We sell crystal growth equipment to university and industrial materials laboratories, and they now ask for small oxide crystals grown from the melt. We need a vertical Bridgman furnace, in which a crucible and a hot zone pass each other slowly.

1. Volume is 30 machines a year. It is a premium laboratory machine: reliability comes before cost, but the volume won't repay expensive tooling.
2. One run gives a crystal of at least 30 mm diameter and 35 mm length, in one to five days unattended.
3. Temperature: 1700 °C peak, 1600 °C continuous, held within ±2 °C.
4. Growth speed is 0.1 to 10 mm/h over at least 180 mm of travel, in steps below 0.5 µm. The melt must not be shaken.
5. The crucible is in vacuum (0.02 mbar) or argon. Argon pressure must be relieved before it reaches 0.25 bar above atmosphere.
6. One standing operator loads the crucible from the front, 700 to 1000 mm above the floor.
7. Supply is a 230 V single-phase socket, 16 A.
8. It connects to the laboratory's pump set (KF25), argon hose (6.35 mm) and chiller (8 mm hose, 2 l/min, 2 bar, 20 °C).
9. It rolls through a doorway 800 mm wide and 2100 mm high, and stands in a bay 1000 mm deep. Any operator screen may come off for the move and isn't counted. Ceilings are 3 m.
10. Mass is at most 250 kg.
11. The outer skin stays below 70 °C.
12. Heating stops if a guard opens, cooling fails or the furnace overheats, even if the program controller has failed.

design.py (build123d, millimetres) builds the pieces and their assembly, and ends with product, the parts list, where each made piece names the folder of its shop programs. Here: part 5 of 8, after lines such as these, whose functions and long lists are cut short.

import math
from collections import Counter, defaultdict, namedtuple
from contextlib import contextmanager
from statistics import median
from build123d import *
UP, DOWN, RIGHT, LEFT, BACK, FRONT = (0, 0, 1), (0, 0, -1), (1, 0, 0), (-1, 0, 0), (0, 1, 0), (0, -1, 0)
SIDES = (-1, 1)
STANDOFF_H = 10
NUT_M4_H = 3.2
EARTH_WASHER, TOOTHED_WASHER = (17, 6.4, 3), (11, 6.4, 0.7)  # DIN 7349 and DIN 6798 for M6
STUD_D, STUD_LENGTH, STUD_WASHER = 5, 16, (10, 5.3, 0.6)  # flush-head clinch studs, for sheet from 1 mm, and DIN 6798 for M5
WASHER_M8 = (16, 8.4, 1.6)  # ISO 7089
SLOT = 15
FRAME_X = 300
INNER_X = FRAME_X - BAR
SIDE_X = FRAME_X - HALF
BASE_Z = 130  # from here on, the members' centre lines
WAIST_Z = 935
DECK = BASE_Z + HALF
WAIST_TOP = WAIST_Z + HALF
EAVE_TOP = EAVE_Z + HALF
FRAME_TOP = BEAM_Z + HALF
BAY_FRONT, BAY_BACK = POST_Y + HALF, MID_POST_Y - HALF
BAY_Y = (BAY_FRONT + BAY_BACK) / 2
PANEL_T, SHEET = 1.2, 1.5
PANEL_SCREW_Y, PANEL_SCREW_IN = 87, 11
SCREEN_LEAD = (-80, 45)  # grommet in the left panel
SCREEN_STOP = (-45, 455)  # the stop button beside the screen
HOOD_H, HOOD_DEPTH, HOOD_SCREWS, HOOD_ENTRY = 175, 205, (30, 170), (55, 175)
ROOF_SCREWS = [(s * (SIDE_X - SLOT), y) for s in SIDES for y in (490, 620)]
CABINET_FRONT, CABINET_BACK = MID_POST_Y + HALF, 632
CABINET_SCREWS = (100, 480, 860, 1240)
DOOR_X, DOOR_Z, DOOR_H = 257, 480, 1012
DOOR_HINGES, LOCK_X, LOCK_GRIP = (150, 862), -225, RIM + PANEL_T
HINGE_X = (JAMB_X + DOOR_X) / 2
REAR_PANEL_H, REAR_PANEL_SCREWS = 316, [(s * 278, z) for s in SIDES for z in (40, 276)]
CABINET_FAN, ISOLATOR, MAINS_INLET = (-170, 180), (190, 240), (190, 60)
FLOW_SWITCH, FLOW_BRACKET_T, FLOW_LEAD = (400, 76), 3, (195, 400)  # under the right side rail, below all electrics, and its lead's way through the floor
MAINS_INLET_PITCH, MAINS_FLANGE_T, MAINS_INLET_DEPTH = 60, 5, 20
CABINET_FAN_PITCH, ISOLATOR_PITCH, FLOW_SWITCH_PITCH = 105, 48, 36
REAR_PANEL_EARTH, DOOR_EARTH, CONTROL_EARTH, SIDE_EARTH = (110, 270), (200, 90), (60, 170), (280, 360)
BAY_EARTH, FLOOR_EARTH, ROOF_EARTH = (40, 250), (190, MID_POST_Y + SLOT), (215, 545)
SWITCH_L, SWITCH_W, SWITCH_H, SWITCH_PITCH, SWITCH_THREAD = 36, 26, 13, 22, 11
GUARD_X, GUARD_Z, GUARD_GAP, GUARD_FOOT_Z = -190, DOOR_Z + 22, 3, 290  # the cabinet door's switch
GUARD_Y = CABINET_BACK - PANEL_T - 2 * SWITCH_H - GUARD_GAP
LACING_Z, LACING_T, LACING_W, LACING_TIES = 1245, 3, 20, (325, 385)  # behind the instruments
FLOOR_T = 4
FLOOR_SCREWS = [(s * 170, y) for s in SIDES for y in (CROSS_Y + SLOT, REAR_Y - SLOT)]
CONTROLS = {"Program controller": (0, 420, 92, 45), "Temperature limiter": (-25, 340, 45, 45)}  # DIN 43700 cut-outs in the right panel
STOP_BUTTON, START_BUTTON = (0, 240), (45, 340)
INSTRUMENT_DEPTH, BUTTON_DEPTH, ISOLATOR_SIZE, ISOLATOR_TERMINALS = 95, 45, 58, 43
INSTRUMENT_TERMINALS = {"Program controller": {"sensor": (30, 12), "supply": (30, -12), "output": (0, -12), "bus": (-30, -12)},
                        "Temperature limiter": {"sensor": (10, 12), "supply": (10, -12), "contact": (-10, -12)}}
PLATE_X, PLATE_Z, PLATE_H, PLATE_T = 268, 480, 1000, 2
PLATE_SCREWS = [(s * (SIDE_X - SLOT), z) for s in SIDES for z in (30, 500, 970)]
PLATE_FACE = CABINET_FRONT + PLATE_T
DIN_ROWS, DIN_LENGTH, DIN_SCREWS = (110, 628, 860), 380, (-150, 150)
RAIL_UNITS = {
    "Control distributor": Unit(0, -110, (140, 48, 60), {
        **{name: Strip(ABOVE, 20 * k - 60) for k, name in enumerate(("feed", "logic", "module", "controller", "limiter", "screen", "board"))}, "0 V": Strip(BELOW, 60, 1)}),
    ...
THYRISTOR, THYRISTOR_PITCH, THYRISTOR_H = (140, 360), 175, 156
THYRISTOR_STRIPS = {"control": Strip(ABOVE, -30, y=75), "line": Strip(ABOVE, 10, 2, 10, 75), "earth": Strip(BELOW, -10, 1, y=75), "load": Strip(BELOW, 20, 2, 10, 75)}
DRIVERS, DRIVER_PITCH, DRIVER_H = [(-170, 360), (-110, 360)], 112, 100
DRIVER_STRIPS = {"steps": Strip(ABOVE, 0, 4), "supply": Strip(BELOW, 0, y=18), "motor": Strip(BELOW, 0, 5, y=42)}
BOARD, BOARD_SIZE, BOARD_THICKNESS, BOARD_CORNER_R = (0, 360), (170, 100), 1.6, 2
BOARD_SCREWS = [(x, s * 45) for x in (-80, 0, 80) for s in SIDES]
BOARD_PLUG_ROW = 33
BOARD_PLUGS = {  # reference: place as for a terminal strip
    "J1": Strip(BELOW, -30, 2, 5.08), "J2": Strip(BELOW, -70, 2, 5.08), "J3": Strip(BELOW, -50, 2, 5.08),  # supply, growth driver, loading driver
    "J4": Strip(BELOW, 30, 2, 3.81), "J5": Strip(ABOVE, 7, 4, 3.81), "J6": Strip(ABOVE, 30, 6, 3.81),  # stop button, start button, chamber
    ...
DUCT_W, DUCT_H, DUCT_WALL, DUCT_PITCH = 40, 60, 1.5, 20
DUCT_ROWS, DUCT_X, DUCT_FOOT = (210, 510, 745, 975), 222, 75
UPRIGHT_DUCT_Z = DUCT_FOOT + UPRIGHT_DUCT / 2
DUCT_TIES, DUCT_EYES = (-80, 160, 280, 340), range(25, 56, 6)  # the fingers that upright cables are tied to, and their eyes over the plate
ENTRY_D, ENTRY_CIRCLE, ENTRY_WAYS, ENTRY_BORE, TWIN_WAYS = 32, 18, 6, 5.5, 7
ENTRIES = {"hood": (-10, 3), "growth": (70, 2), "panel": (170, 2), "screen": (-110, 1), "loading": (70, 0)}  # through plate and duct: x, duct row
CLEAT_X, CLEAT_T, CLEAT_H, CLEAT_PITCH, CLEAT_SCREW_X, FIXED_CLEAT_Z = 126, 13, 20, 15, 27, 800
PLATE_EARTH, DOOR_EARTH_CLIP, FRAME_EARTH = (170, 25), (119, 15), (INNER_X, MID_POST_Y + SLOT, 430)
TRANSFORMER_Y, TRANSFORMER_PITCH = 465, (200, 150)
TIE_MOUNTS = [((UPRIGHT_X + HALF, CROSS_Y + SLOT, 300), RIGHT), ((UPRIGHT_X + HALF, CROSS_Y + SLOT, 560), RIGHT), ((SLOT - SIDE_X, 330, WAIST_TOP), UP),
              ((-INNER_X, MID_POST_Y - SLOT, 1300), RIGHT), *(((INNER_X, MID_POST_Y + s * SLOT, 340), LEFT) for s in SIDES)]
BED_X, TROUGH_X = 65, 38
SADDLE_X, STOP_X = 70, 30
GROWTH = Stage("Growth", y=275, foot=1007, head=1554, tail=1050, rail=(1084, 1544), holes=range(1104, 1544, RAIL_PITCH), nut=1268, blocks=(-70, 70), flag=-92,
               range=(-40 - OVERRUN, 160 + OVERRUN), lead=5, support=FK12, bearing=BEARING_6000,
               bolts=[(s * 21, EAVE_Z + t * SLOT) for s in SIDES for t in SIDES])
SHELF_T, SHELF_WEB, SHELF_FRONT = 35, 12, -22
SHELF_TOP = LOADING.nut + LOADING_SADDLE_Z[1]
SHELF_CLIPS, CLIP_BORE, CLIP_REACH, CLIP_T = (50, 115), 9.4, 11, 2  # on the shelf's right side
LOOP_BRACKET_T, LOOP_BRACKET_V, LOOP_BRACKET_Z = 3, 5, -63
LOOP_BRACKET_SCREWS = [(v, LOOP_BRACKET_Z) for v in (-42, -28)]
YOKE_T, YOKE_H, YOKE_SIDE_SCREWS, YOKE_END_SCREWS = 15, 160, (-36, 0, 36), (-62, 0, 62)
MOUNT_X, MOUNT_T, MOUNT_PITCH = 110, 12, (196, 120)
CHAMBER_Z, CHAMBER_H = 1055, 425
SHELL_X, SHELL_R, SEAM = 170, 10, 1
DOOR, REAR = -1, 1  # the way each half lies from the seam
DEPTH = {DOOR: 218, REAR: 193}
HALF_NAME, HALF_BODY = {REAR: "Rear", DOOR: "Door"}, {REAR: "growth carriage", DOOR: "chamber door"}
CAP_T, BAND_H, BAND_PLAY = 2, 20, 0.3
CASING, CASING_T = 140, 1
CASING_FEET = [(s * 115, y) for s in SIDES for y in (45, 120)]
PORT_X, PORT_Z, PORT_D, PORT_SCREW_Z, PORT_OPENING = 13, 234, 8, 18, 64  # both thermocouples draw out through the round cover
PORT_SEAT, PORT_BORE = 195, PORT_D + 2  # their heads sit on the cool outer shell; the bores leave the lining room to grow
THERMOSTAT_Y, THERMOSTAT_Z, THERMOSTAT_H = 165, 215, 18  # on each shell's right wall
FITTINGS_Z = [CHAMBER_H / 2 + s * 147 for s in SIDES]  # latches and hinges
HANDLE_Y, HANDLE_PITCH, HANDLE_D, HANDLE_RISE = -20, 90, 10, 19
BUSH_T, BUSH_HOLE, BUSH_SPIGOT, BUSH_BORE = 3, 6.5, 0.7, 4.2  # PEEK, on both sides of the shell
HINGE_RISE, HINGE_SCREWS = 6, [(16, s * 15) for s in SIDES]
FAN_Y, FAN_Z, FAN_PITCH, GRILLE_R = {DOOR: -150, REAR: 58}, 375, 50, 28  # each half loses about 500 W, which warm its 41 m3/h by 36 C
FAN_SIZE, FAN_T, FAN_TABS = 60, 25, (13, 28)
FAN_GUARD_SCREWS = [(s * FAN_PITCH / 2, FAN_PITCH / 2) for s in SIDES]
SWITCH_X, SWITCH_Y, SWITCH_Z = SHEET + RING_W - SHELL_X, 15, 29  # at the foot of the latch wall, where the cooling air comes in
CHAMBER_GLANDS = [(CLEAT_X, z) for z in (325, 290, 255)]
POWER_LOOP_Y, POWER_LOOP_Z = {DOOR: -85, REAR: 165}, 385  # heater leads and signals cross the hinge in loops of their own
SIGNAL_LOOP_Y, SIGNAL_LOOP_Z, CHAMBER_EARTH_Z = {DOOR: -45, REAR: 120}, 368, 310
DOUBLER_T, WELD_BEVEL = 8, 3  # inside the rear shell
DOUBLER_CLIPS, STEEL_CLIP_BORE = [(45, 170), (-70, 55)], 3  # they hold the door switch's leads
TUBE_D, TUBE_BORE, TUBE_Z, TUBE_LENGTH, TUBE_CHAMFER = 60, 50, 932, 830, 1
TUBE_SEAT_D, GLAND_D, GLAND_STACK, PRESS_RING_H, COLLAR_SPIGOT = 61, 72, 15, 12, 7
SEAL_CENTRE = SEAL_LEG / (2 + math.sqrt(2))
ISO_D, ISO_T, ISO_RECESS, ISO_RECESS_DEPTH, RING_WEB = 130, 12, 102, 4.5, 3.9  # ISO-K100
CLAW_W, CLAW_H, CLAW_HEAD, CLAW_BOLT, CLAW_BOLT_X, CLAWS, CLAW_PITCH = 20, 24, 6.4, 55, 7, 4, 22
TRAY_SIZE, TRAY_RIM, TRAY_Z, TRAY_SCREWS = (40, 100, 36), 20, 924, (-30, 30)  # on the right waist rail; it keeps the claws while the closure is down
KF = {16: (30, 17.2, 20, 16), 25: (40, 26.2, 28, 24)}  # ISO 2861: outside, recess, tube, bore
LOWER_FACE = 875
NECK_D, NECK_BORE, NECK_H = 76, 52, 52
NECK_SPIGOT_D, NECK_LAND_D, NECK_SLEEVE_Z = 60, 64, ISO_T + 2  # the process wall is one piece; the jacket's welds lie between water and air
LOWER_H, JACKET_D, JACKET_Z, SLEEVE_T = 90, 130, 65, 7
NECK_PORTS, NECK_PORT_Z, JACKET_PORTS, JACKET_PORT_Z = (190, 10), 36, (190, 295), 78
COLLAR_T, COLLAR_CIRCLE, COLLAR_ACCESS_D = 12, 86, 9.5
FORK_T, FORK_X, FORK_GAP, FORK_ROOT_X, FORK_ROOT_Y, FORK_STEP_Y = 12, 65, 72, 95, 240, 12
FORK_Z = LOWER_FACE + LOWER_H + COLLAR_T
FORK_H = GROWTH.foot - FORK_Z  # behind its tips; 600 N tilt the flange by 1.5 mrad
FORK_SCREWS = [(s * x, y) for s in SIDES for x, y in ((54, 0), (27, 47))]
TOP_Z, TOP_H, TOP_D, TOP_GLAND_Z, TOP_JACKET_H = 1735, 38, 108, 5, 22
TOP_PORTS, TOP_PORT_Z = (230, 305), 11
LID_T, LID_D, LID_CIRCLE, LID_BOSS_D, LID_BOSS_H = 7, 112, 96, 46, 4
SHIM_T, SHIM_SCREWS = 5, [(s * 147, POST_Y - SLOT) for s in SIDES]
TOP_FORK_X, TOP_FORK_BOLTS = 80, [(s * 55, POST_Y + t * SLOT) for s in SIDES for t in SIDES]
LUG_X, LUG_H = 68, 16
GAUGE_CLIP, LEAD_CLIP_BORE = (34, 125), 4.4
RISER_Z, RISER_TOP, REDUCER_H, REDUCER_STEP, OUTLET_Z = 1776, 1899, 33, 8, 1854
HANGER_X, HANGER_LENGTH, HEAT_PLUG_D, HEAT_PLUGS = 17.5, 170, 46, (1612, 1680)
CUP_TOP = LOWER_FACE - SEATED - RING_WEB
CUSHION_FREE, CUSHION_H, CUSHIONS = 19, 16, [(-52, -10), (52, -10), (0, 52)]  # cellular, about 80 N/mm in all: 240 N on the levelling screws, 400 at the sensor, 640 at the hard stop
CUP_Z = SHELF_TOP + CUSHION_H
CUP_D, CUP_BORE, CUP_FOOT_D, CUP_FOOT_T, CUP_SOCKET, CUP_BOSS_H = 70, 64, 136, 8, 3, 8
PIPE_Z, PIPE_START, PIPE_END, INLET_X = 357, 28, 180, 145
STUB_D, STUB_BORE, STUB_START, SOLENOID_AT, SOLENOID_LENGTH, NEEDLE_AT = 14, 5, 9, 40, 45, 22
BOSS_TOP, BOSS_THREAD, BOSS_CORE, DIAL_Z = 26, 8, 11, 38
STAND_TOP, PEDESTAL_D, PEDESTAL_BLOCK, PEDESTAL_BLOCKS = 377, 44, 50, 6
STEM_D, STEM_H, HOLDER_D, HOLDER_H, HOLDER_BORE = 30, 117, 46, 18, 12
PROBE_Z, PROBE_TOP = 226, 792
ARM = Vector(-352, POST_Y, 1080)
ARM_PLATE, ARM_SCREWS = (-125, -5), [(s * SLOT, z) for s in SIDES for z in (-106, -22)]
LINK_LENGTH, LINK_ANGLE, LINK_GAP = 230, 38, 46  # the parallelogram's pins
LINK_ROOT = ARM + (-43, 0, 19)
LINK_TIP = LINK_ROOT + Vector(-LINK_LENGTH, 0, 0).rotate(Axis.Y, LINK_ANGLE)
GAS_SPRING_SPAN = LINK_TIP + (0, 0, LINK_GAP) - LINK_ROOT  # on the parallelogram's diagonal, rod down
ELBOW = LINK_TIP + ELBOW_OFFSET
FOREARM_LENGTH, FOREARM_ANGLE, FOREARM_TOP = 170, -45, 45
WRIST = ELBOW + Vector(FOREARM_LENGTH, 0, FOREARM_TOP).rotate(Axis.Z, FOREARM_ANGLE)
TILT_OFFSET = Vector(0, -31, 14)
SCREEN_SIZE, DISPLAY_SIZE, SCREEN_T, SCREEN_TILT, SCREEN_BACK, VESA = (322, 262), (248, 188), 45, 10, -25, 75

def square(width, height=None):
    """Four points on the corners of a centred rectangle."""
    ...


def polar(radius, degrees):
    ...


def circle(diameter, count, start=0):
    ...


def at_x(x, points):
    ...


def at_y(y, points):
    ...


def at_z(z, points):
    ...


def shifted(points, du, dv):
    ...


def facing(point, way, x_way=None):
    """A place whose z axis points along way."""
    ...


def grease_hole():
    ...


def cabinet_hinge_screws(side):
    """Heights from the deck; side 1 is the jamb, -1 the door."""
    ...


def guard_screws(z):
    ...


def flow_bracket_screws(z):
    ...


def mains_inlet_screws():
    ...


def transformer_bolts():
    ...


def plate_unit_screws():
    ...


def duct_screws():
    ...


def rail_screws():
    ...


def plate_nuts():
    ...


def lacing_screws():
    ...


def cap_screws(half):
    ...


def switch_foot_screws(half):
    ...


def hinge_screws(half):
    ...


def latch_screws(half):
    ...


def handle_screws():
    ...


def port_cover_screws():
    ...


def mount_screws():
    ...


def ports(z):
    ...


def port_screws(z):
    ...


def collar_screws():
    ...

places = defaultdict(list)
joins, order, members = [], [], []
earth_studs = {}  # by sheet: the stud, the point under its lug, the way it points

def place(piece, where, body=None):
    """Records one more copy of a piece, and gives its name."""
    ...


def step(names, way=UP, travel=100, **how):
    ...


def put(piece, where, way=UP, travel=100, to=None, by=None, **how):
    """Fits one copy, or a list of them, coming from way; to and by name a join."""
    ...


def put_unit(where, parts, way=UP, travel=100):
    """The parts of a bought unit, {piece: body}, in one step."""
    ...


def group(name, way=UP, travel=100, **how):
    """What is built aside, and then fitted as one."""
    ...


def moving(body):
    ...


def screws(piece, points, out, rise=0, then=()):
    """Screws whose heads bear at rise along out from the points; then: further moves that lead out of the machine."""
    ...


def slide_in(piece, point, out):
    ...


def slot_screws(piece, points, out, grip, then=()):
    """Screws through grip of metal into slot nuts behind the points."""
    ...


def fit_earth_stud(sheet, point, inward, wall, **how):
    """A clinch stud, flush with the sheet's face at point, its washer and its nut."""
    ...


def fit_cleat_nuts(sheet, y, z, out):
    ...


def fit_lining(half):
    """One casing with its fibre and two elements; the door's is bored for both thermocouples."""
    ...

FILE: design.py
def fit_chamber_half(half):
    name = HALF_NAME[half]
    level = lambda z: Pos(0, 0, CHAMBER_Z + z)
    wall = lambda x, points: at_x(x, shifted(points, 0, CHAMBER_Z))
    seam, inside = (0, -half, 0), SHELL_X - SHEET
    case = put(f"{name} shell", level(0))
    with group(f"{name.lower()} frames", UP, CHAMBER_H):
        frames = [put(f"{name} shell frame", at) for at in (level(CAP_T), level(CHAMBER_H - CAP_T) * Rot(Y=180))]
        if half == REAR:
            doubler = put("Doubler", Pos(0, DEPTH[REAR] - SHEET, CHAMBER_Z), BACK, 30)
            joins.extend([doubler, frame, "weld"] for frame in frames)
    joins.extend([frame, case, "weld"] for frame in frames)  # TIG stitches in the bevel, dressed flush
    put("Clinch nut M4", [facing(p, LEFT) for p in wall(inside, hinge_screws(half))], LEFT, 10, to=case, by="press")
    put("Clinch nut M3", [facing(p, RIGHT) for p in wall(-inside, latch_screws(half))], to=case, by="press", path=[[50, 0, 0], [0, -half * 100, 0]])
    if half == DOOR:
        cover = shifted(port_cover_screws(), 0, CHAMBER_Z)
        put("Clinch nut M4", [facing(p, BACK) for p in at_y(SHEET - DEPTH[DOOR], cover)], BACK, 10, to=case, by="press")
        put("Port bridge", level(PORT_Z), seam, DEPTH[DOOR], to=case, by="weld")  # spot welds, dressed before the coat
        put("Handle bush", [facing(p, RIGHT) for p in wall(-SHELL_X, handle_screws())], LEFT, 10)
        put("Handle bush", [facing(p, LEFT) for p in wall(-inside, handle_screws())], path=[[50, 0, 0], [0, 100, 0]])
        put("Door handle", Pos(-SHELL_X - BUSH_T, HANDLE_Y, CHAMBER_Z + CHAMBER_H / 2), LEFT)
        screws("Button screw M4x14", wall(-inside, handle_screws()), RIGHT, BUSH_T, [(40, 0, 0), (0, 100, 0)])
    else:
        fit_glands(at_y(DEPTH[REAR], shifted(CHAMBER_GLANDS, 0, CHAMBER_Z)), SHEET)
        clips = at_y(DEPTH[REAR] - SHEET - DOUBLER_T, shifted(DOUBLER_CLIPS, 0, CHAMBER_Z))
        put("Steel clip", [facing(p, FRONT, UP) for p in clips], FRONT, 20)
        screws("Button screw M4x6", clips, FRONT, CLIP_T)
    way_out = [[-40, 0, 0], [0, -half * 250, 0]]
    for size, y, z in (("M32", POWER_LOOP_Y[half], POWER_LOOP_Z), ("M20", SIGNAL_LOOP_Y[half], SIGNAL_LOOP_Z)):
        put(f"Elbow gland {size}", facing((SHELL_X, y, CHAMBER_Z + z), RIGHT, DOWN), RIGHT, 20)
        put(f"Gland nut {size}", facing((inside, y, CHAMBER_Z + z), LEFT, UP), path=way_out)
    fit_earth_stud(case, (SHELL_X, SIGNAL_LOOP_Y[half], CHAMBER_Z + CHAMBER_EARTH_Z), LEFT, SHEET, path=way_out)
    put("Shell thermostat", facing((inside, half * THERMOSTAT_Y, CHAMBER_Z + THERMOSTAT_Z), LEFT, UP), LEFT, 40)
    screws("Button screw M4x6", wall(SHELL_X, [(half * THERMOSTAT_Y, THERMOSTAT_Z)]), RIGHT)
    put("Chamber fan", facing((inside, FAN_Y[half], CHAMBER_Z + FAN_Z), LEFT, UP), LEFT, 60)
    screws("Button screw M4x8", wall(SHELL_X, shifted(square(FAN_PITCH), FAN_Y[half], FAN_Z)), RIGHT)
    fit_cap(half, DOWN)
    with group(f"{name.lower()} lining", UP, CHAMBER_H):
        fit_lining(half)
    screws("Button screw M4x8", [(x, half * y, CHAMBER_Z) for x, y in CASING_FEET], DOWN)
    put("Fan guard", Pos(inside - FAN_T, FAN_Y[half], CHAMBER_Z + FAN_Z))
    screws("Button screw M4x8", wall(inside - FAN_T, shifted(FAN_GUARD_SCREWS, FAN_Y[half], FAN_Z)), LEFT, CASING_T, [(0, 0, 60)])
    switch = Vector(SWITCH_X, half * SWITCH_Y, CHAMBER_Z + SWITCH_Z)
    with group(f"{name.lower()} interlock", seam, 60):
        put("Interlock bracket", Pos(switch))
        put("Door magnet" if half == DOOR else "Door switch", facing(switch, RIGHT, UP), LEFT)
        screws("Button screw M4x10", [switch + (0, 0, s * SWITCH_PITCH / 2) for s in SIDES], RIGHT, SHEET)
    screws("Button screw M3x10", at_z(CHAMBER_Z, switch_foot_screws(half)), DOWN)
    if half == DOOR:
        put("Chamber thermocouple", [facing(p, FRONT, UP) for p in at_y(-PORT_SEAT, ports(CHAMBER_Z + PORT_Z))[::-1]], FRONT, DEPTH[DOOR])
        screws("Button screw M4x6", at_y(-PORT_SEAT, port_screws(CHAMBER_Z + PORT_Z)), FRONT, 3)


def fit_cap(half, out, **how):
    name = HALF_NAME[half]
    end, face, plate_z, band_z = ("top", CHAMBER_Z + CHAMBER_H, -CAP_T, -BAND_H) if out == UP else ("bottom", CHAMBER_Z, 0, 0)
    with group(f"{name.lower()} {end} cap", out, **how):
        plate = put(f"{name} {end} cap", Pos(0, 0, face + plate_z))
        put(f"{name} cap band", Pos(0, 0, face + band_z), out, to=plate, by="weld")  # TIG, ground flush
    screws("Button screw M5x8", at_z(face, cap_screws(half)), out)


def fit_chamber_covers():
    """The top caps and the round cover go on when the chamber is wired."""
    for half, body in HALF_BODY.items():
        with moving(body):
            fit_cap(half, UP, path=[[0, 0, 60], [0, -450, 0]])
    with moving(HALF_BODY[DOOR]):
        put("Port cover", Pos(0, -DEPTH[DOOR], CHAMBER_Z + PORT_Z), FRONT)
        screws("Button screw M4x6", at_y(-DEPTH[DOOR], shifted(port_cover_screws(), 0, CHAMBER_Z)), FRONT, SHEET)


def fit_glands(points, wall):
    """Glands on the rear face of a sheet."""
    put("Cable gland", [facing(p, BACK) for p in points], BACK, 20)
    put("Gland nut", [facing(Vector(p) - (0, wall, 0), FRONT, UP) for p in points], FRONT, 20)


def fit_chamber():
    with moving("growth carriage"):
        with group("rear half", FRONT, 400):
            fit_chamber_half(REAR)
        seats = at_y(DEPTH[REAR] + MOUNT_T, shifted(mount_screws(), 0, CHAMBER_Z))
        put("Washer M8", [facing(p, BACK) for p in seats], BACK, 10)
        screws("Cap screw M8x25", seats, BACK, WASHER_M8[2])
        with group("loop bracket", RIGHT, 30):
            holder = put("Loop bracket", Pos(0, GROWTH.y, GROWTH.nut))
            fit_cleat_nuts(holder, GROWTH.y + LOOP_BRACKET_V - LOOP_BRACKET_T, GROWTH.nut + LOOP_BRACKET_Z, FRONT)
        screws("Cap screw M5x12", at_x(SADDLE_X + YOKE_T, shifted(LOOP_BRACKET_SCREWS, GROWTH.y, GROWTH.nut)), RIGHT, LOOP_BRACKET_T, [(0, 0, 40), (0, 450, 0)])
    with moving("chamber door"), group("door half", FRONT, 300):
        fit_chamber_half(DOOR)
    for k, z in enumerate(FITTINGS_Z, 1):
        put_unit(Pos(SHELL_X + HINGE_RISE, 0, CHAMBER_Z + z) * Rot(Z=90), {"Hinge pin leaf": "growth carriage", "Hinge eye leaf": "chamber door"}, RIGHT, 40)
        put_unit(Pos(-SHELL_X, 0, CHAMBER_Z + z), {"Latch base": "growth carriage", "Latch lever": f"latch {k}", "Latch keeper": "chamber door"}, LEFT, 40)
    for half, body in HALF_BODY.items():
        with moving(body):
            screws("Button screw M4x8", at_x(SHELL_X, shifted(hinge_screws(half), 0, CHAMBER_Z)), RIGHT, 3)
            screws("Button screw M3x6", at_x(-SHELL_X, shifted(latch_screws(half), 0, CHAMBER_Z)), LEFT, 2)


def fit_water_fittings(piece, diameter, angles, z):
    for angle in angles:
        put(piece, facing((*polar(diameter / 2 - 1, angle), z), polar(1, angle)), polar(1, angle), 20)


def fit_tube_seals(floor):
    """O-ring, pressing ring, O-ring."""
    put("Tube O-ring", Pos(0, 0, floor + SEAL_CENTRE))
    put("Pressing ring", Pos(0, 0, floor + (GLAND_STACK - PRESS_RING_H) / 2))
    put("Tube O-ring", Pos(0, 0, floor + GLAND_STACK - SEAL_CENTRE))


def fit_kf_ring(size, joint, out):
    put_unit(joint, {f"KF{size} centring ring": None, f"KF{size} O-ring": None}, out, 20)


def fit_kf_clamp(size, joint, flanges):
    """joint lies in the centring ring's middle, with x toward the swing bolt."""
    axes = Plane(joint)
    for flip, way in ((0, axes.y_dir), (180, -axes.y_dir)):
        jaw = put(f"KF{size} clamp jaw", joint * Rot(X=flip), way, 30)
        joins.extend([jaw, flange, "clamp"] for flange in flanges)  # the jaws are hinged together, and swing shut as one clamp
    put(f"KF{size} clamp bolt", joint * Pos(KF[size][0] / 2 + 12, 0, 0), axes.x_dir, 20)


def fit_lower_flange():
    level = lambda z: Pos(0, 0, z)
    gland_top = LOWER_FACE + LOWER_H
    with group("lower flange", FRONT, 200):
        gland = put("Lower gland", level(LOWER_FACE))
        put("Neck sleeve", level(LOWER_FACE + NECK_SLEEVE_Z), DOWN, to=gland, by="weld")  # TIG, continuous, and pressure-tested before the flange goes on
        put("Lower neck", level(LOWER_FACE), DOWN, to=gland, by="weld")  # TIG, from the vacuum side
        put("Lower sleeve", level(LOWER_FACE + JACKET_Z), to=gland, by="weld")
        fit_water_fittings("Water fitting", NECK_D, NECK_PORTS, LOWER_FACE + NECK_PORT_Z)
        fit_water_fittings("Brass water fitting", JACKET_D, JACKET_PORTS, LOWER_FACE + JACKET_PORT_Z)
        put("Tube cushion", level(TUBE_Z - 2))
        fit_tube_seals(gland_top - COLLAR_SPIGOT - GLAND_STACK)
        put("Lower collar", level(gland_top))
        screws("Cap screw M5x16", at_z(gland_top, collar_screws()[1::2]), UP, COLLAR_T - 5.5)  # left slack until the tube is in
    screws("Cap screw M6x16", at_z(FORK_Z, FORK_SCREWS), UP, FORK_T - 6.5)


def fit_tube():
    level = lambda z: Pos(0, 0, z)
    put("Top shim", level(FRAME_TOP))
    slot_screws("Button screw M6x12", at_z(FRAME_TOP, SHIM_SCREWS), UP, SHIM_T)
    put("Top fork", level(FRAME_TOP + SHIM_T))
    slot_screws("Cap screw M6x20", at_z(FRAME_TOP, TOP_FORK_BOLTS), UP, SHIM_T + FORK_T - 5)
    lug_z, lid_z = FRAME_TOP + SHIM_T + FORK_T, TOP_Z + TOP_H
    put("Lead clip", facing((*GAUGE_CLIP, lug_z), UP, FRONT), UP, 20)
    screws("Button screw M4x8", [(*GAUGE_CLIP, lug_z)], UP, CLIP_T)
    with group("top flange"):
        gland = put("Top gland", level(TOP_Z))
        put("Top sleeve", level(TOP_Z), DOWN, to=gland, by="weld")  # TIG, continuous
        for s in SIDES:
            put("Top lug", level(lug_z) * Rot(Z=90 - 90 * s), (s, 0, 0), to=gland, by="weld")
        fit_water_fittings("Water fitting", TOP_D, TOP_PORTS[:1], TOP_Z + TOP_PORT_Z)
        fit_water_fittings("Brass water fitting", TOP_D, TOP_PORTS[1:], TOP_Z + TOP_PORT_Z)
    screws("Cap screw M6x20", [(s * LUG_X, 0, lug_z) for s in SIDES], UP, LUG_H - 6.5)
    tube = put("Process tube", level(TUBE_Z), UP, TUBE_LENGTH + 50)
    screws("Cap screw M5x16", at_z(LOWER_FACE + LOWER_H, collar_screws()[::2]), UP, COLLAR_T - 5.5, [(0, 0, FORK_H + 6), (0, -300, 0)])
    fit_tube_seals(TOP_Z + TOP_GLAND_Z)
    joins.extend([tube, f"Tube O-ring-{k + 1}", "press"] for k in range(len(places["Tube O-ring"])))
    put("Lid O-ring", level(lid_z - 1.15))
    outlet = facing((0, 0, OUTLET_Z), UP, LEFT)
    with group("lid", UP, HANGER_LENGTH + 30):
        lid = put("Top lid", level(lid_z))
        riser = put("Riser", level(RISER_Z), to=lid, by="weld")  # TIG, from the vacuum side
        riser_flange = put("KF25 weld flange", level(RISER_TOP), to=riser, by="weld")  # orbital TIG, right through the wall
        put("Valve stub", outlet * Rot(Y=90), LEFT, to=riser, by="weld")
        put("Gauge boss", facing((0, 0, OUTLET_Z), BACK), BACK, to=riser, by="weld")
        put("Hanger rod", [Pos(s * HANGER_X, 0, lid_z + 1.5) for s in SIDES], DOWN, 30)
        for z in reversed(HEAT_PLUGS):
            plug = put("Heat plug", level(z), DOWN, HANGER_LENGTH)
            nuts = put("Nut M4", [facing((s * HANGER_X, 0, z), DOWN, BACK) for s in SIDES], DOWN)
            joins.extend([plug, nut, "rests"] for nut in nuts)
            put("Nut M4", [facing((s * HANGER_X, 0, z - NUT_M4_H), DOWN, BACK) for s in SIDES], DOWN)  # lock nuts
    screws("Cap screw M5x12", at_z(lid_z, circle(LID_CIRCLE, 6, 30)), UP, LID_T - 2)
    fit_valves(outlet, "outlet stem")
    put("Relief valve", facing((0, BOSS_TOP, OUTLET_Z), BACK), BACK, 20)
    reducer_z = RISER_TOP + RING_WEB
    gauge_z = reducer_z + REDUCER_H + RING_WEB
    lower_joint, upper_joint = level(reducer_z - RING_WEB / 2) * Rot(Z=-35), level(gauge_z - RING_WEB / 2) * Rot(Z=155)
    fit_kf_ring(25, lower_joint, UP)
    reducer = put("Reducer", level(reducer_z))
    fit_kf_clamp(25, lower_joint, [riser_flange, reducer])
    fit_kf_ring(16, upper_joint, UP)
    gauge, *_ = put_unit(level(gauge_z), dict.fromkeys(["Vacuum gauge", "Gauge display", "Gauge cap", "Gauge plug"]))
    fit_kf_clamp(16, upper_joint, [reducer, gauge])


def fit_valves(branch, stem_body, handle_turn=15, coil_turn=0):
    """Solenoid and needle valve on a stub; branch lies on the pipe's axis, with x along the stub."""
    out = Plane(branch).x_dir
    valve = branch * Pos(SOLENOID_AT, 0, 0) * Rot(X=coil_turn)
    step([place("Solenoid valve body", valve), place("Solenoid valve coil", valve * Pos(SOLENOID_LENGTH / 2, 0, 0) * Rot(Y=2 * coil_turn))], out)
    needle = branch * Pos(SOLENOID_AT + SOLENOID_LENGTH, 0, 0)
    step([place("Needle valve body", needle), place("Needle valve stem", needle * Pos(NEEDLE_AT, 0, 0) * Rot(Y=handle_turn), stem_body)], out)


def fit_closure():
    level = lambda z: Pos(0, 0, z)
    floor = CUP_Z + CUP_FOOT_T
    along_pipe = level(PIPE_Z) * Rot(Y=90)
    inlet = facing((INLET_X, 0, PIPE_Z), UP, FRONT)
    clips = [(BED_X, y, SHELF_TOP - SHELF_T / 2) for y in SHELF_CLIPS]
    put("Cable clip", [facing(p, RIGHT, DOWN) for p in clips], RIGHT, 20)
    screws("Button screw M4x8", clips, RIGHT, CLIP_T)
    *front, rear = [Pos(x, y, SHELF_TOP + CUSHION_H / 2) for x, y in CUSHIONS]
    put("Closure cushion", front)
    put("Rear cushion", rear)
    with moving("closure"), group("closure", FRONT, 300):
        foot = put("Closure foot", level(CUP_Z))
        wall = put("Closure wall", level(floor), to=foot, by="weld")  # TIG, continuous
        pipe = put("Pump pipe", along_pipe, RIGHT, to=wall, by="weld")
        pipe_flange = put("KF25 weld flange", along_pipe * Pos(0, 0, PIPE_END), RIGHT, to=pipe, by="weld")
        flange = put("Closure flange", facing((0, 0, CUP_TOP), DOWN), to=wall, by="weld")
        put("Valve stub", inlet * Rot(Y=90), FRONT, to=pipe, by="weld")
        put("Gauge boss", Pos(INLET_X, 0, PIPE_Z), to=pipe, by="weld")
        port = along_pipe * Pos(0, 0, PIPE_END + RING_WEB / 2) * Rot(Z=90)
        fit_kf_ring(25, port, RIGHT)
        blank = put("Blank flange", along_pipe * Pos(0, 0, PIPE_END + RING_WEB), RIGHT)
        fit_kf_clamp(25, port, [pipe_flange, blank])
        dial, face, pointer = put_unit(Pos(INLET_X, 0, PIPE_Z + BOSS_TOP), dict.fromkeys(["Dial gauge", "Dial face", "Dial pointer"]))
        joins.extend([[face, dial, "press"], [pointer, face, "press"]])
        fit_valves(inlet, "inlet stem", 80, 90)
        fitting = put("Probe fitting", facing((0, 0, CUP_Z - 8), DOWN), DOWN)
        put("Crucible thermocouple", level(PROBE_Z), DOWN, PROBE_TOP - PROBE_Z, to=fitting, by="crimp")  # a nut squeezes the PTFE ferrule on, and frees it again
        ring, _, outer = put_unit(level(CUP_TOP + RING_WEB / 2), dict.fromkeys(["ISO100 centring ring", "ISO100 O-ring", "ISO100 outer ring"]), UP, 400)
        joins.extend([[ring, flange, "rests"], [outer, flange, "rests"]])
        stem_z = STAND_TOP + PEDESTAL_BLOCKS * PEDESTAL_BLOCK
        stack = [("Pedestal stand", floor)] + [("Pedestal block", z) for z in range(STAND_TOP, stem_z, PEDESTAL_BLOCK)]
        under = foot
        for piece, z in stack + [("Pedestal stem", stem_z), ("Crucible holder", stem_z + STEM_H), ("Crucible", stem_z + STEM_H + HOLDER_H)]:
            under = put(piece, level(z), UP, max(PROBE_TOP - z, 0) + 30, to=under, by="rests")
    with moving("closure"):
        screws("Cap screw M6x60", at_z(SHELF_TOP, CUSHIONS), DOWN, SHELF_T, [(25, 0, 0), (0, -200, 0)])  # they slide in the shelf as the cushions give


def fit_electrics():
    with group("cabinet floor", path=[[0, 0, 10], [0, 400, 0]]):
        floor = put("Cabinet floor", Pos(0, 0, DECK))
        fit_earth_stud(floor, (*FLOOR_EARTH, DECK), UP, FLOOR_T)
        put("Floor grommet", Pos(*FLOW_LEAD, DECK + FLOOR_T), DOWN, 20, to=floor, by="snap")
    slot_screws("Cap screw M6x12", at_z(DECK, FLOOR_SCREWS), UP, FLOOR_T)
    put("Transformer", Pos(0, TRANSFORMER_Y, DECK + FLOOR_T), path=[[0, 0, 20], [0, 350, 0]])
    screws("Cap screw M8x20", at_z(DECK + FLOOR_T, transformer_bolts()), UP, 4)
    put("Nyloc nut M8", [facing(p, DOWN) for p in at_z(DECK, transformer_bolts())], DOWN, 20)
    on_plate = lambda points, y=PLATE_FACE: at_y(y, shifted(points, 0, PLATE_Z))
    with group("electrics", BACK, 300):
        plate = put("Mounting plate", Pos(0, CABINET_FRONT, PLATE_Z))
        board_screws = shifted(BOARD_SCREWS, *BOARD)
        put("Standoff M3", [facing(p, BACK) for p in on_plate(board_screws, CABINET_FRONT)], FRONT, 20, to=plate, by="press")
        put("Clinch nut M4", [facing(p, FRONT) for p in on_plate(plate_nuts(), CABINET_FRONT)], FRONT, 20, to=plate, by="press")
        fit_earth_stud(plate, on_plate([PLATE_EARTH], CABINET_FRONT)[0], BACK, PLATE_T)
        for name, (x, row) in ENTRIES.items():
            put("Plate grommet" if name == "panel" else "Plate cable entry", facing((x, PLATE_FACE, PLATE_Z + DUCT_ROWS[row]), BACK, RIGHT), FRONT, 20, to=plate, by="snap")
        fit_cleat_nuts(plate, PLATE_FACE, PLATE_Z + FIXED_CLEAT_Z, BACK)
        put("Lead clip", facing(on_plate([DOOR_EARTH_CLIP])[0], BACK, UP), BACK)
        screws("Button screw M4x8", on_plate([DOOR_EARTH_CLIP]), BACK, CLIP_T)
        put("Cross duct", [facing(p, BACK, RIGHT) for p in on_plate([(0, z) for z in DUCT_ROWS])], BACK)
        put("Upright duct", [facing(p, BACK, UP) for p in on_plate([(s * DUCT_X, UPRIGHT_DUCT_Z) for s in SIDES])], BACK)
        screws("Button screw M4x6", on_plate(duct_screws()), BACK, DUCT_WALL)
        put("DIN rail", [Pos(p) for p in on_plate([(0, z) for z in DIN_ROWS])], BACK)
        screws("Button screw M4x6", on_plate(rail_screws()), BACK, 1)
        put("Interlock board", [facing(p, BACK, LEFT) for p in on_plate([BOARD], CABINET_FRONT + STANDOFF_H)], BACK)
        screws("Button screw M3x6", on_plate(board_screws, CABINET_FRONT + STANDOFF_H), BACK, BOARD_THICKNESS)
        put("Thyristor unit", [Pos(p) for p in on_plate([THYRISTOR])], BACK)
        put("Stepper driver", [Pos(p) for p in on_plate(DRIVERS)], BACK)
        screws("Button screw M4x8", on_plate(plate_unit_screws()), BACK, 3)
        for piece, unit in RAIL_UNITS.items():
            put(piece, Pos(unit.x, PLATE_FACE, PLATE_Z + DIN_ROWS[unit.row]), BACK, to=f"DIN rail-{unit.row + 1}", by="snap")
    slot_screws("Button screw M6x10", on_plate(PLATE_SCREWS, CABINET_FRONT), BACK, PLATE_T)
    put("Lacing bar", Pos(INNER_X, 0, 0), path=[[-20, 0, 0], [0, -75, 0], [200, 0, 0]])
    slot_screws("Button screw M6x10", at_x(INNER_X, lacing_screws()), LEFT, LACING_T)
    put("Toothed washer", facing(FRAME_EARTH, LEFT), LEFT, 20)  # it bites through the anodising
    put("Earth washer", facing(Vector(FRAME_EARTH) - (TOOTHED_WASHER[2], 0, 0), LEFT), LEFT, 20)
    slot_screws("Earth screw M6x12", [FRAME_EARTH], LEFT, TOOTHED_WASHER[2] + EARTH_WASHER[2])


def fit_flow_switch():
    y, z = FLOW_SWITCH
    flow = facing((FRAME_X + FLOW_BRACKET_T, y, z), RIGHT, BACK)
    with group("flow switch", RIGHT):
        put("Flow bracket", Pos(FRAME_X, 0, 0))
        put("Flow switch", flow, RIGHT)
        screws("Button screw M4x10", at_x(FRAME_X, flow_bracket_screws(z)), LEFT)
        for s in SIDES:
            put("Water fitting", flow * facing((s * 30, 0, 17), (s, 0, 0)), (0, s, 0), 20)
    slot_screws("Button screw M6x10", at_x(FRAME_X, flow_bracket_screws(BASE_Z - SLOT)), RIGHT, FLOW_BRACKET_T)


def fit_side_panel(piece, s, bay):
    out, origin = (s, 0, 0), Vector(s * FRAME_X + PANEL_T * (s < 0), BAY_Y, bay[0])
    face, holes = Vector(s * FRAME_X, BAY_Y, bay[0]), []
    for z, way in zip(bay, (UP, DOWN)):
        for y in (BAY_Y - PANEL_SCREW_Y, BAY_Y + PANEL_SCREW_Y):
            joins.append([*slide_in("Panel block", (s * (SIDE_X + SLOT), y, z), way), "clamp"])
            holes.append((s * FRAME_X, y, z + way[2] * PANEL_SCREW_IN))
    with group(f"{piece.lower()} {len(places[piece]) + 1}", out, 150):
        panel = put(piece, Pos(origin))
        if piece == "Control panel":
            for unit, (y, z, *_) in {**CONTROLS, "Stop button": STOP_BUTTON, "Start button": START_BUTTON}.items():
                put(unit, facing(face + (0, y, z), out, BACK), out, 120, to=panel, by="snap" if unit in CONTROLS else "clamp")  # the buttons' collars are left out
            fit_earth_stud(panel, face + (0, *CONTROL_EARTH), LEFT, PANEL_T)
        elif piece == "Upper side panel":
            put("Grommet", facing(origin + (0, *SCREEN_LEAD), RIGHT, BACK), out, 20, to=panel, by="snap")
            put("Blanking plug", facing(origin + (0, *grease_hole()), RIGHT), out, 20, to=panel, by="snap")
            put("Stop button", facing(face + (0, *SCREEN_STOP), out, BACK), out, 120, to=panel, by="clamp")
        else:
            fit_earth_stud(panel, face + (0, *BAY_EARTH), (-s, 0, 0), PANEL_T)
    screws("Button screw M4x8", holes, out)


def fit_hood():
    feet = [(s * (SIDE_X - SLOT), BAY_FRONT + y) for s in SIDES for y in HOOD_SCREWS]
    hood = put("Hood", Pos(0, BAY_FRONT, EAVE_TOP), UP, 600)
    put("Toothed washer", [Pos(p) for p in at_z(EAVE_TOP + PANEL_T, feet)], UP, 20)  # they bond the hood to the frame
    slot_screws("Button screw M6x10", at_z(EAVE_TOP, feet), UP, PANEL_T + TOOTHED_WASHER[2])
    put("Hood cable entry", Pos(HOOD_ENTRY[0], BAY_FRONT + HOOD_ENTRY[1], EAVE_TOP + HOOD_H - PANEL_T) * Rot(X=180), UP, 20, to=hood, by="snap")


def fit_claws():
    tray = put("Claw tray", Pos(FRAME_X, BAY_Y, TRAY_Z), RIGHT)
    slot_screws("Button screw M6x8", [(FRAME_X, BAY_Y + y, WAIST_Z + SLOT) for y in TRAY_SCREWS], RIGHT, PANEL_T)
    for k in range(CLAWS):
        at = Pos(FRAME_X + TRAY_SIZE[0] / 2 - 4, BAY_Y + (k - (CLAWS - 1) / 2) * CLAW_PITCH, TRAY_Z + PANEL_T + CLAW_HEAD + CLAW_H)
        bolt, *_ = step([place("Claw bolt", at), place("Claw clamp", at), place("Claw jaw", at * Rot(X=180))])
        joins.append([bolt, tray, "rests"])


def fit_cabinet():
    rear = lambda points, y=CABINET_BACK: at_y(y, shifted(points, 0, DECK))
    for s, piece in zip(SIDES, ("Left cabinet side", "Right cabinet side")):
        with group(piece.lower(), (s, 0, 0)):
            side = put(piece, Pos(0, 0, DECK))
            nuts = [p for p in REAR_PANEL_SCREWS + cabinet_hinge_screws(1) if p[0] * s > 0]
            put("Clinch nut M4", [facing(p, FRONT) for p in rear(nuts, CABINET_BACK - PANEL_T)], FRONT, 30, to=side, by="press")
            fit_earth_stud(side, (s * SIDE_EARTH[0], CABINET_BACK, DECK + SIDE_EARTH[1]), FRONT, PANEL_T)
        slot_screws("Button screw M6x8", [(s * (SIDE_X + SLOT), CABINET_FRONT, DECK + z) for z in CABINET_SCREWS], BACK, PANEL_T, [(0, 80, 0), (-s * 50, 0, 0), (0, 150, 0)])
    outside = CABINET_BACK + PANEL_T
    with group("rear panel", BACK, 150):
        panel = put("Rear panel", Pos(0, CABINET_BACK, DECK))
        put("Cabinet fan", [facing(p, FRONT, RIGHT) for p in rear([CABINET_FAN])], FRONT)
        screws("Button screw M4x10", rear(shifted(square(CABINET_FAN_PITCH), *CABINET_FAN), outside), BACK)
        put("Clinch nut M4", [facing(p, FRONT) for p in rear(mains_inlet_screws())], FRONT, 30, to=panel, by="press")
        put("Mains inlet", facing(rear([MAINS_INLET], outside)[0], BACK, LEFT), BACK)
        screws("Button screw M4x10", rear(mains_inlet_screws(), outside), BACK, MAINS_FLANGE_T)
        fit_earth_stud(panel, rear([REAR_PANEL_EARTH], outside)[0], FRONT, PANEL_T)
        with group("cabinet door switch", FRONT):
            holder = put("Switch bracket", Pos(0, 0, DECK))
            put("Clinch nut M4", [facing(p, FRONT) for p in rear(guard_screws(GUARD_FOOT_Z), CABINET_BACK - SHEET)], FRONT, 30, to=holder, by="press")
            put("Door switch", facing((GUARD_X, GUARD_Y, GUARD_Z), FRONT, RIGHT), BACK)
            screws("Button screw M4x10", at_y(GUARD_Y, guard_screws(GUARD_Z)), FRONT, SHEET)
        screws("Button screw M4x6", rear(guard_screws(GUARD_FOOT_Z), outside), BACK)
        switch = facing(rear([ISOLATOR], outside)[0], BACK, LEFT)
        put("Isolator", switch, FRONT)
        put("Isolator knob", switch, BACK)
        screws("Cap screw M4x16", rear(shifted(square(ISOLATOR_PITCH), *ISOLATOR), outside), BACK, 6)
    screws("Button screw M4x6", rear(REAR_PANEL_SCREWS, outside), BACK)
    for piece in ("Upright duct", "Cross duct"):
        for k, where in enumerate(places[piece], 1):
            put(f"{piece} cover", where, BACK, 150, to=f"{piece}-{k}", by="snap")
    lock = facing((LOCK_X, CABINET_BACK, DOOR_Z + DOOR_H / 2), BACK, RIGHT)
    with moving("cabinet door"), group("cabinet door", BACK):
        door = put("Cabinet door", Pos(0, CABINET_BACK, DOOR_Z))
        put("Clinch nut M4", [facing(p, FRONT) for p in rear(cabinet_hinge_screws(-1), CABINET_BACK - PANEL_T)], FRONT, 30, to=door, by="press")
        fit_earth_stud(door, (DOOR_EARTH[0], CABINET_BACK, DOOR_Z + DOOR_EARTH[1]), FRONT, PANEL_T)
        put("Door magnet", facing((GUARD_X, CABINET_BACK - PANEL_T, GUARD_Z), BACK, RIGHT), FRONT)
        screws("Button screw M4x10", at_y(CABINET_BACK, guard_screws(GUARD_Z)), BACK)
        housing, _ = put_unit(lock, {"Lock housing": None, "Lock spindle": "cabinet lock"}, BACK)
        joins.append([housing, door, "clamp"])  # by its ring nut behind the door, which is left out
    with moving("cabinet lock"):
        put("Lock cam", lock, path=[[0, -72, 0], [45, 0, 0], [0, 0, 700]])
    for z in DOOR_HINGES:
        put_unit(Pos(HINGE_X, CABINET_BACK + HINGE_RISE, DOOR_Z + z) * Rot(Z=180), {"Hinge pin leaf": "cabinet door", "Hinge eye leaf": None}, BACK, 40)
    screws("Button screw M4x8", rear(cabinet_hinge_screws(1)), BACK, 3)
    with moving("cabinet door"):
        screws("Button screw M4x8", rear(cabinet_hinge_screws(-1)), BACK, 3)
    with group("roof"):
        fit_earth_stud(put("Roof", Pos(0, 0, EAVE_TOP)), (*ROOF_EARTH, EAVE_TOP + PANEL_T), DOWN, PANEL_T)
    slot_screws("Button screw M6x8", at_z(EAVE_TOP, ROOF_SCREWS), UP, PANEL_T)

def fit_screen():
    slope, tilt = Rot(Y=LINK_ANGLE), Pos(WRIST + TILT_OFFSET) * Rot(X=-SCREEN_TILT)
    across = Vector(BACK).cross(GAS_SPRING_SPAN)
    step([place("Arm bracket", Pos(ARM)), place("Arm washer", Pos(ARM)), place("Arm shoulder", Pos(ARM), "arm shoulder"),
          place("Arm beam", Pos(LINK_ROOT) * slope, "arm beam"), place("Arm link", Pos(LINK_ROOT + (0, 0, LINK_GAP)) * slope, "arm link"),
          place("Gas spring rod", facing(LINK_ROOT, GAS_SPRING_SPAN, across), "gas spring rod"), place("Gas spring tube", facing(LINK_ROOT + GAS_SPRING_SPAN, GAS_SPRING_SPAN, across), "gas spring tube"),
          place("Arm elbow", Pos(LINK_TIP), "arm elbow"), place("Arm washer", Pos(ELBOW), "arm elbow"), place("Forearm", Pos(ELBOW) * Rot(Z=FOREARM_ANGLE), "forearm"),
          place("Arm wrist", Pos(WRIST), "arm wrist"), place("Screen plate", tilt, "screen")], LEFT)
    slot_screws("Button screw M6x16", at_x(-FRAME_X, shifted(ARM_SCREWS, ARM.Y, ARM.Z)), LEFT, 8)
    with moving("screen"):
        back = Plane(tilt).y_dir
        put_unit(tilt, dict.fromkeys(["Screen case", "Screen glass"]), -back)
        screws("Button screw M4x10", [(tilt * Pos(p)).position for p in at_y(SCREEN_BACK, square(VESA))], back, 3)


# ---------------------------------------------------------------- Wiring

harnesses = []
Port = namedtuple("Port", "name end tap", defaults=(None,))  # a harness's end, and where its wires come to the ducts
Tap = namedtuple("Tap", "stop path")  # an end or a hold, and the points from it into a duct
Link = namedtuple("Link", "a b wires twisted", defaults=(False,))
WALL_LANE = DUCT_WALL + 2.6 - DUCT_W / 2 - DUCT_X
LANES = {  # where each harness lies: x in its upright duct, height over the plate. Mains keep to the right, sensors to the left
    "Mains": (DUCT_X + 8, 32), "Contactor to fuse": (DUCT_X + 8, 32), "Contactor coil": (DUCT_X, 30), "Control panel": (DUCT_X - 8, 47), "Chamber": (DUCT_X, 11),
    "Control": (10 - DUCT_X, 19), "Board feed": (-DUCT_X, 30), "Rear panel": (-DUCT_X, 11), "Loading lower limit": (-DUCT_X, 52), "Loading upper limit": (-DUCT_X, 46),
    "Growth brake": (WALL_LANE, 52), "Growth motor": (WALL_LANE + 1, 46), "Outlet valve": (WALL_LANE, 40), "Vacuum gauge": (WALL_LANE, 34), "Closure": (WALL_LANE, 28),
    "Screen supply": (WALL_LANE, 52), "Screen data": (-DUCT_X, 40), "Left side earth": (10 - DUCT_X, 26), "Right side earth": (DUCT_X - 10, 26), "Roof earth": (-WALL_LANE, 40)}
PANEL_LOOM_X = 182  # between the instruments and the growth loop
WIRE_TURN = 10  # how far before its slot a branch leaves the trunk
# The upper bay is wired while its hood or its left side is still off, the lower bay and the cabinet before their panels and the door go on
BAY_WIRED_AFTER, PANEL_WIRED_AFTER, HOOD_WIRED_AFTER, ARM_WIRED_AFTER, WIRED_AFTER = "Earth screw M6x12-1", "@control panel 1", "Hood cable entry-1", "Screen case-1", "@rear panel"
HEATER_LEAD, HEATER_AMPS, MAINS_AMPS = "25 mm2 silicone red", 76, 13
EARTH_WIRE, EARTH_FLEX = "2.5 mm2 green-yellow", "2.5 mm2 flex green-yellow"
DRAIN = ("SHIELD", "screen")  # a cable's screen; it is earthed at the cabinet's end only, through the unit's earth way, case or rail contact
VALVE_CABLE = {"kind": "2x0.5 white robot cable", "d": 5}
THERMOCOUPLE_CABLE = {"kind": "2x0.14 screened silicone robot cable", "d": 4}  # type B needs no compensating alloy


def xyz(point):
    return [round(c, 3) for c in Vector(point)]


def wire_end(on, by, at, out, **more):
    return {"on": on, "by": by, "at": xyz(at), "out": xyz(out), **more}


def grip(by, at, along):
    return {"by": by, "at": xyz(at), "along": xyz(along)}


def tie(to, at, along):
    return {"tie": to, "at": xyz(at), "along": xyz(along)}


def breakout(at, along):
    return {"at": xyz(at), "along": xyz(along)}


def dressed(start, points, finish, **more):
    return {"via": [start, 0, *map(xyz, points), finish], "dressed": True, **more}


def clip_grip(piece, copy, bore):
    frame = Plane(places[piece][copy - 1])
    return grip(f"{piece}-{copy}", frame.from_local_coords((0, CLIP_REACH, bore / 2 + 1)), frame.x_dir)


def into_duct(at, side):
    """From a terminal through the nearest slot of the cross duct above or below it."""
    rows = [PLATE_Z + z for z in DUCT_ROWS if (PLATE_Z + z - at.Z) * side > 0]
    if not rows:
        return []
    row = min(rows, key=lambda z: abs(z - at.Z))
    x, y = (at.X // DUCT_PITCH + 0.5) * DUCT_PITCH, min(at.Y, PLATE_FACE + DUCT_H - 12)
    return [Vector(x, y, row - side * (DUCT_W / 2 + 8))] * ((x, y) != (at.X, at.Y)) + [Vector(x, y, row + side * DUCT_W / 4)]


def strip_port(name, copy, place, height, strip):
    at = Vector(place[0] + strip.x, PLATE_FACE + strip.y, PLATE_Z + place[1] + strip.side * height / 2)
    return Port(name, wire_end(copy, "ferrule", at, (0, 0, strip.side), row=RIGHT, pitch=strip.pitch), Tap(name, [at, *into_duct(at, strip.side)]))


def unit_port(name, strip):
    unit = RAIL_UNITS[name]
    return strip_port(f"{name.lower()} {strip}", f"{name}-1", (unit.x, DIN_ROWS[unit.row]), unit.size[1], unit.strips[strip])


def thyristor_port(strip):
    return strip_port(f"thyristor {strip}", "Thyristor unit-1", THYRISTOR, THYRISTOR_H, THYRISTOR_STRIPS[strip])


def driver_port(k, strip):
    return strip_port(f"driver {k} {strip}", f"Stepper driver-{k}", DRIVERS[k - 1], DRIVER_H, DRIVER_STRIPS[strip])


def board_port(reference):
    plug = BOARD_PLUGS[reference]
    over = Vector(BOARD[0] + plug.x, PLATE_FACE + 44, PLATE_Z + BOARD[1] + plug.side * BOARD_PLUG_ROW)
    end = {"board": "Interlock board-1", "ref": reference, "keyed": "coding keys", "fitted_in_place": True}
    return Port(reference, end, Tap(reference, [over - (0, 12, 0), over, *into_duct(over, plug.side)]))


def entry_point(name, way=None):
    """The middle of a grommet in the mounting plate, or one of the ways through it."""
    x, row = ENTRIES[name]
    dx, dz = (0, 0) if way is None else circle(ENTRY_CIRCLE, ENTRY_WAYS)[way]
    return Vector(x + dx, PLATE_FACE - PLATE_T / 2, PLATE_Z + DUCT_ROWS[row] + dz)


def entry_grip(name, way):
    copy = [n for n in ENTRIES if n != "panel"].index(name) + 1
    return grip(f"Plate cable entry-{copy}", entry_point(name, way), BACK)


def panel_terminals(unit, pair=None):
    """On the back of an instrument or a button."""
    y, z = {"Stop button": STOP_BUTTON, "Start button": START_BUTTON, **CONTROLS}[unit][:2]
    dy, dz = INSTRUMENT_TERMINALS[unit][pair] if pair else (0, 0)
    return wire_end(f"{unit}-1", "ferrule", (FRAME_X - (INSTRUMENT_DEPTH if pair else BUTTON_DEPTH), BAY_Y + y + dy, WAIST_TOP + z + dz), LEFT, row=BACK, pitch=5)


def earth_lug(sheet, out, copy=1):
    stud, foot, inward = earth_studs[f"{sheet}-{copy}"]
    return wire_end(stud, f"ring M{STUD_D}", foot, out, row=inward, fitted_in_place=True)


def mount_tie(copy):
    at, out = TIE_MOUNTS[copy - 1]
    return tie(f"Tie mount-{copy}", Vector(at) + Vector(out) * 8.2, UP)


def duct_round(points):
    """The duct in which most of a way lies, as a run's word."""
    shares = defaultdict(float)
    for a, b in zip(points, points[1:]):
        for p in (a + (b - a) * (k + 0.5) / 20 for k in range(20)):
            rows = [f"Cross duct-{k}" for k, z in enumerate(DUCT_ROWS, 1) if abs(PLATE_Z + z - p.Z) < DUCT_W / 2]
            ducts = [f"Upright duct-{1 + (p.X > 0)}"] if abs(abs(p.X) - DUCT_X) < DUCT_W / 2 else rows
            shares[ducts[0] if ducts and 0 < p.Y - PLATE_FACE < DUCT_H and p.Z > PLATE_Z + DUCT_FOOT else None] += (b - a).length
    return {"in": duct for duct, share in shares.items() if duct and share > 0.53 * sum(shares.values())}


def duct_row(tap):
    """The cross duct that a tap leads into, or the upright duct's open foot."""
    return min((DUCT_FOOT, *DUCT_ROWS), key=lambda z: abs(PLATE_Z + z - tap.path[-1].Z))


def stretches(lane, links):
    """A loom's tree in the ducts, as lists of points: a branch for each tap, a trunk in each cross duct, and one in the upright duct."""
    upright, y = lane[0], PLATE_FACE + lane[1]
    taps, sideways, climbs = {}, defaultdict(set), defaultdict(set)
    for tap, other in [pair for link in links for pair in ((link.a.tap, link.b.tap), (link.b.tap, link.a.tap))]:
        taps[tap.stop], rise = tap, duct_row(other) - duct_row(tap)
        sideways[tap.stop].add(math.copysign(WIRE_TURN, upright if rise else other.path[-1].X - tap.path[-1].X))
        climbs[duct_row(tap)] |= {math.copysign(WIRE_TURN, rise)} if rise else set()
    found, spine = [], []
    for row, ways in sorted(climbs.items()):
        in_row = [tap for tap in taps.values() if duct_row(tap) == row]
        z, forks = round(median(tap.path[-1].Z for tap in in_row)), set()
        for stop, (_, *way, corner) in in_row:
            fork = ((corner.X // DUCT_PITCH + 0.5) * DUCT_PITCH + sum(sideways[stop]), y, z) if row != DUCT_FOOT else (upright, y, z + WIRE_TURN)
            found.append([stop, *map(tuple, way), (corner.X, y, z), fork])
            forks.add(fork)
        trunk = sorted(forks, reverse=upright < 0)
        found += [list(pair) for pair in zip(trunk, trunk[1:])]
        if ways:
            spine.append((upright, y, z + sum(ways)))
            found += [[trunk[-1], (upright, y, z), spine[-1]]] * (row != DUCT_FOOT)
    found += [list(pair) for pair in zip(spine, spine[1:])]
    for point, count in Counter(end for way in found for end in (way[0], way[-1])).items():
        if count == 2:  # no fork: the two are one
            first, second = (way if way[-1] == point else way[::-1] for way in found if point in (way[0], way[-1]))
            found = [way for way in found if point not in (way[0], way[-1])] + [first[:-1] + second[-2::-1]]
    return [list(dict.fromkeys(way)) for way in found]


def loom(name, links, holds=(), runs=(), wires=(), after=WIRED_AFTER):
    """Single wires whose trunk lies in the ducts; holds, runs and wires are those outside them."""
    holds, runs, forks = dict(holds), list(runs), {}
    ports = [port for link in links for port in (link.a, link.b)]
    starts = {port.tap.stop: port.tap.path[0] for port in ports}
    twisted = {port.name for link in links if link.twisted for port in (link.a, link.b)}
    for way in stretches(LANES[name], links):
        for end in (way[0], way[-1]):
            if end not in starts and end not in forks:
                forks[end] = f"fork {len(forks) + 1}"
                holds[forks[end]] = breakout(end, UP if end[0] == LANES[name][0] else RIGHT)
        cover = {"cover": "twisted"} if twisted & {way[0], way[-1]} else {}
        runs.append(dressed(forks.get(way[0], way[0]), way[1:-1], forks.get(way[-1], way[-1]), **duct_round([Vector(starts.get(p, p)) for p in way]), **cover))
    harnesses.append({"name": name, "after": after, "ends": {port.name: port.end for port in ports}, "holds": holds, "runs": runs,
                      "wires": [wire for link in links for wire in pin_to_pin(link.wires, link.a.name, link.b.name)] + list(wires)})


def ducted(name, holds, entry, port):
    """A cable's runs from its grip in the mounting plate to a port; one that changes ducts half way is tied in the upright duct."""
    start, (corner, *last) = Vector(holds[entry]["at"]), port.tap.path[::-1]
    first, last = [start, start + (0, 46, 0)], [corner + (corner - last[0]).normalized() * 4, *last]
    climbs = abs(corner.Z - start.Z) > DUCT_W
    if climbs:
        x, y = LANES[name][0], PLATE_FACE + LANES[name][1]
        first, last = [*first, Vector(x, y, start.Z)], [Vector(x, y, last[0].Z), *last]
    if duct_round(first + last) or not climbs:
        return [dressed(entry, (first + last)[1:-1], port.name, **duct_round(first + last))]
    fingers = [Vector(x, y, PLATE_Z + UPRIGHT_DUCT_Z + z) for z in DUCT_TIES]
    finger = next(p for p in fingers if (p.Z - start.Z) * (corner.Z - p.Z) > 0 and duct_round([*first, p]) and duct_round([p, *last]))
    holds["finger"] = tie("Upright duct-1", finger, UP)
    return [dressed(entry, first[1:], "finger", **duct_round([*first, finger])), dressed("finger", last[:-1], port.name, **duct_round([finger, *last]))]
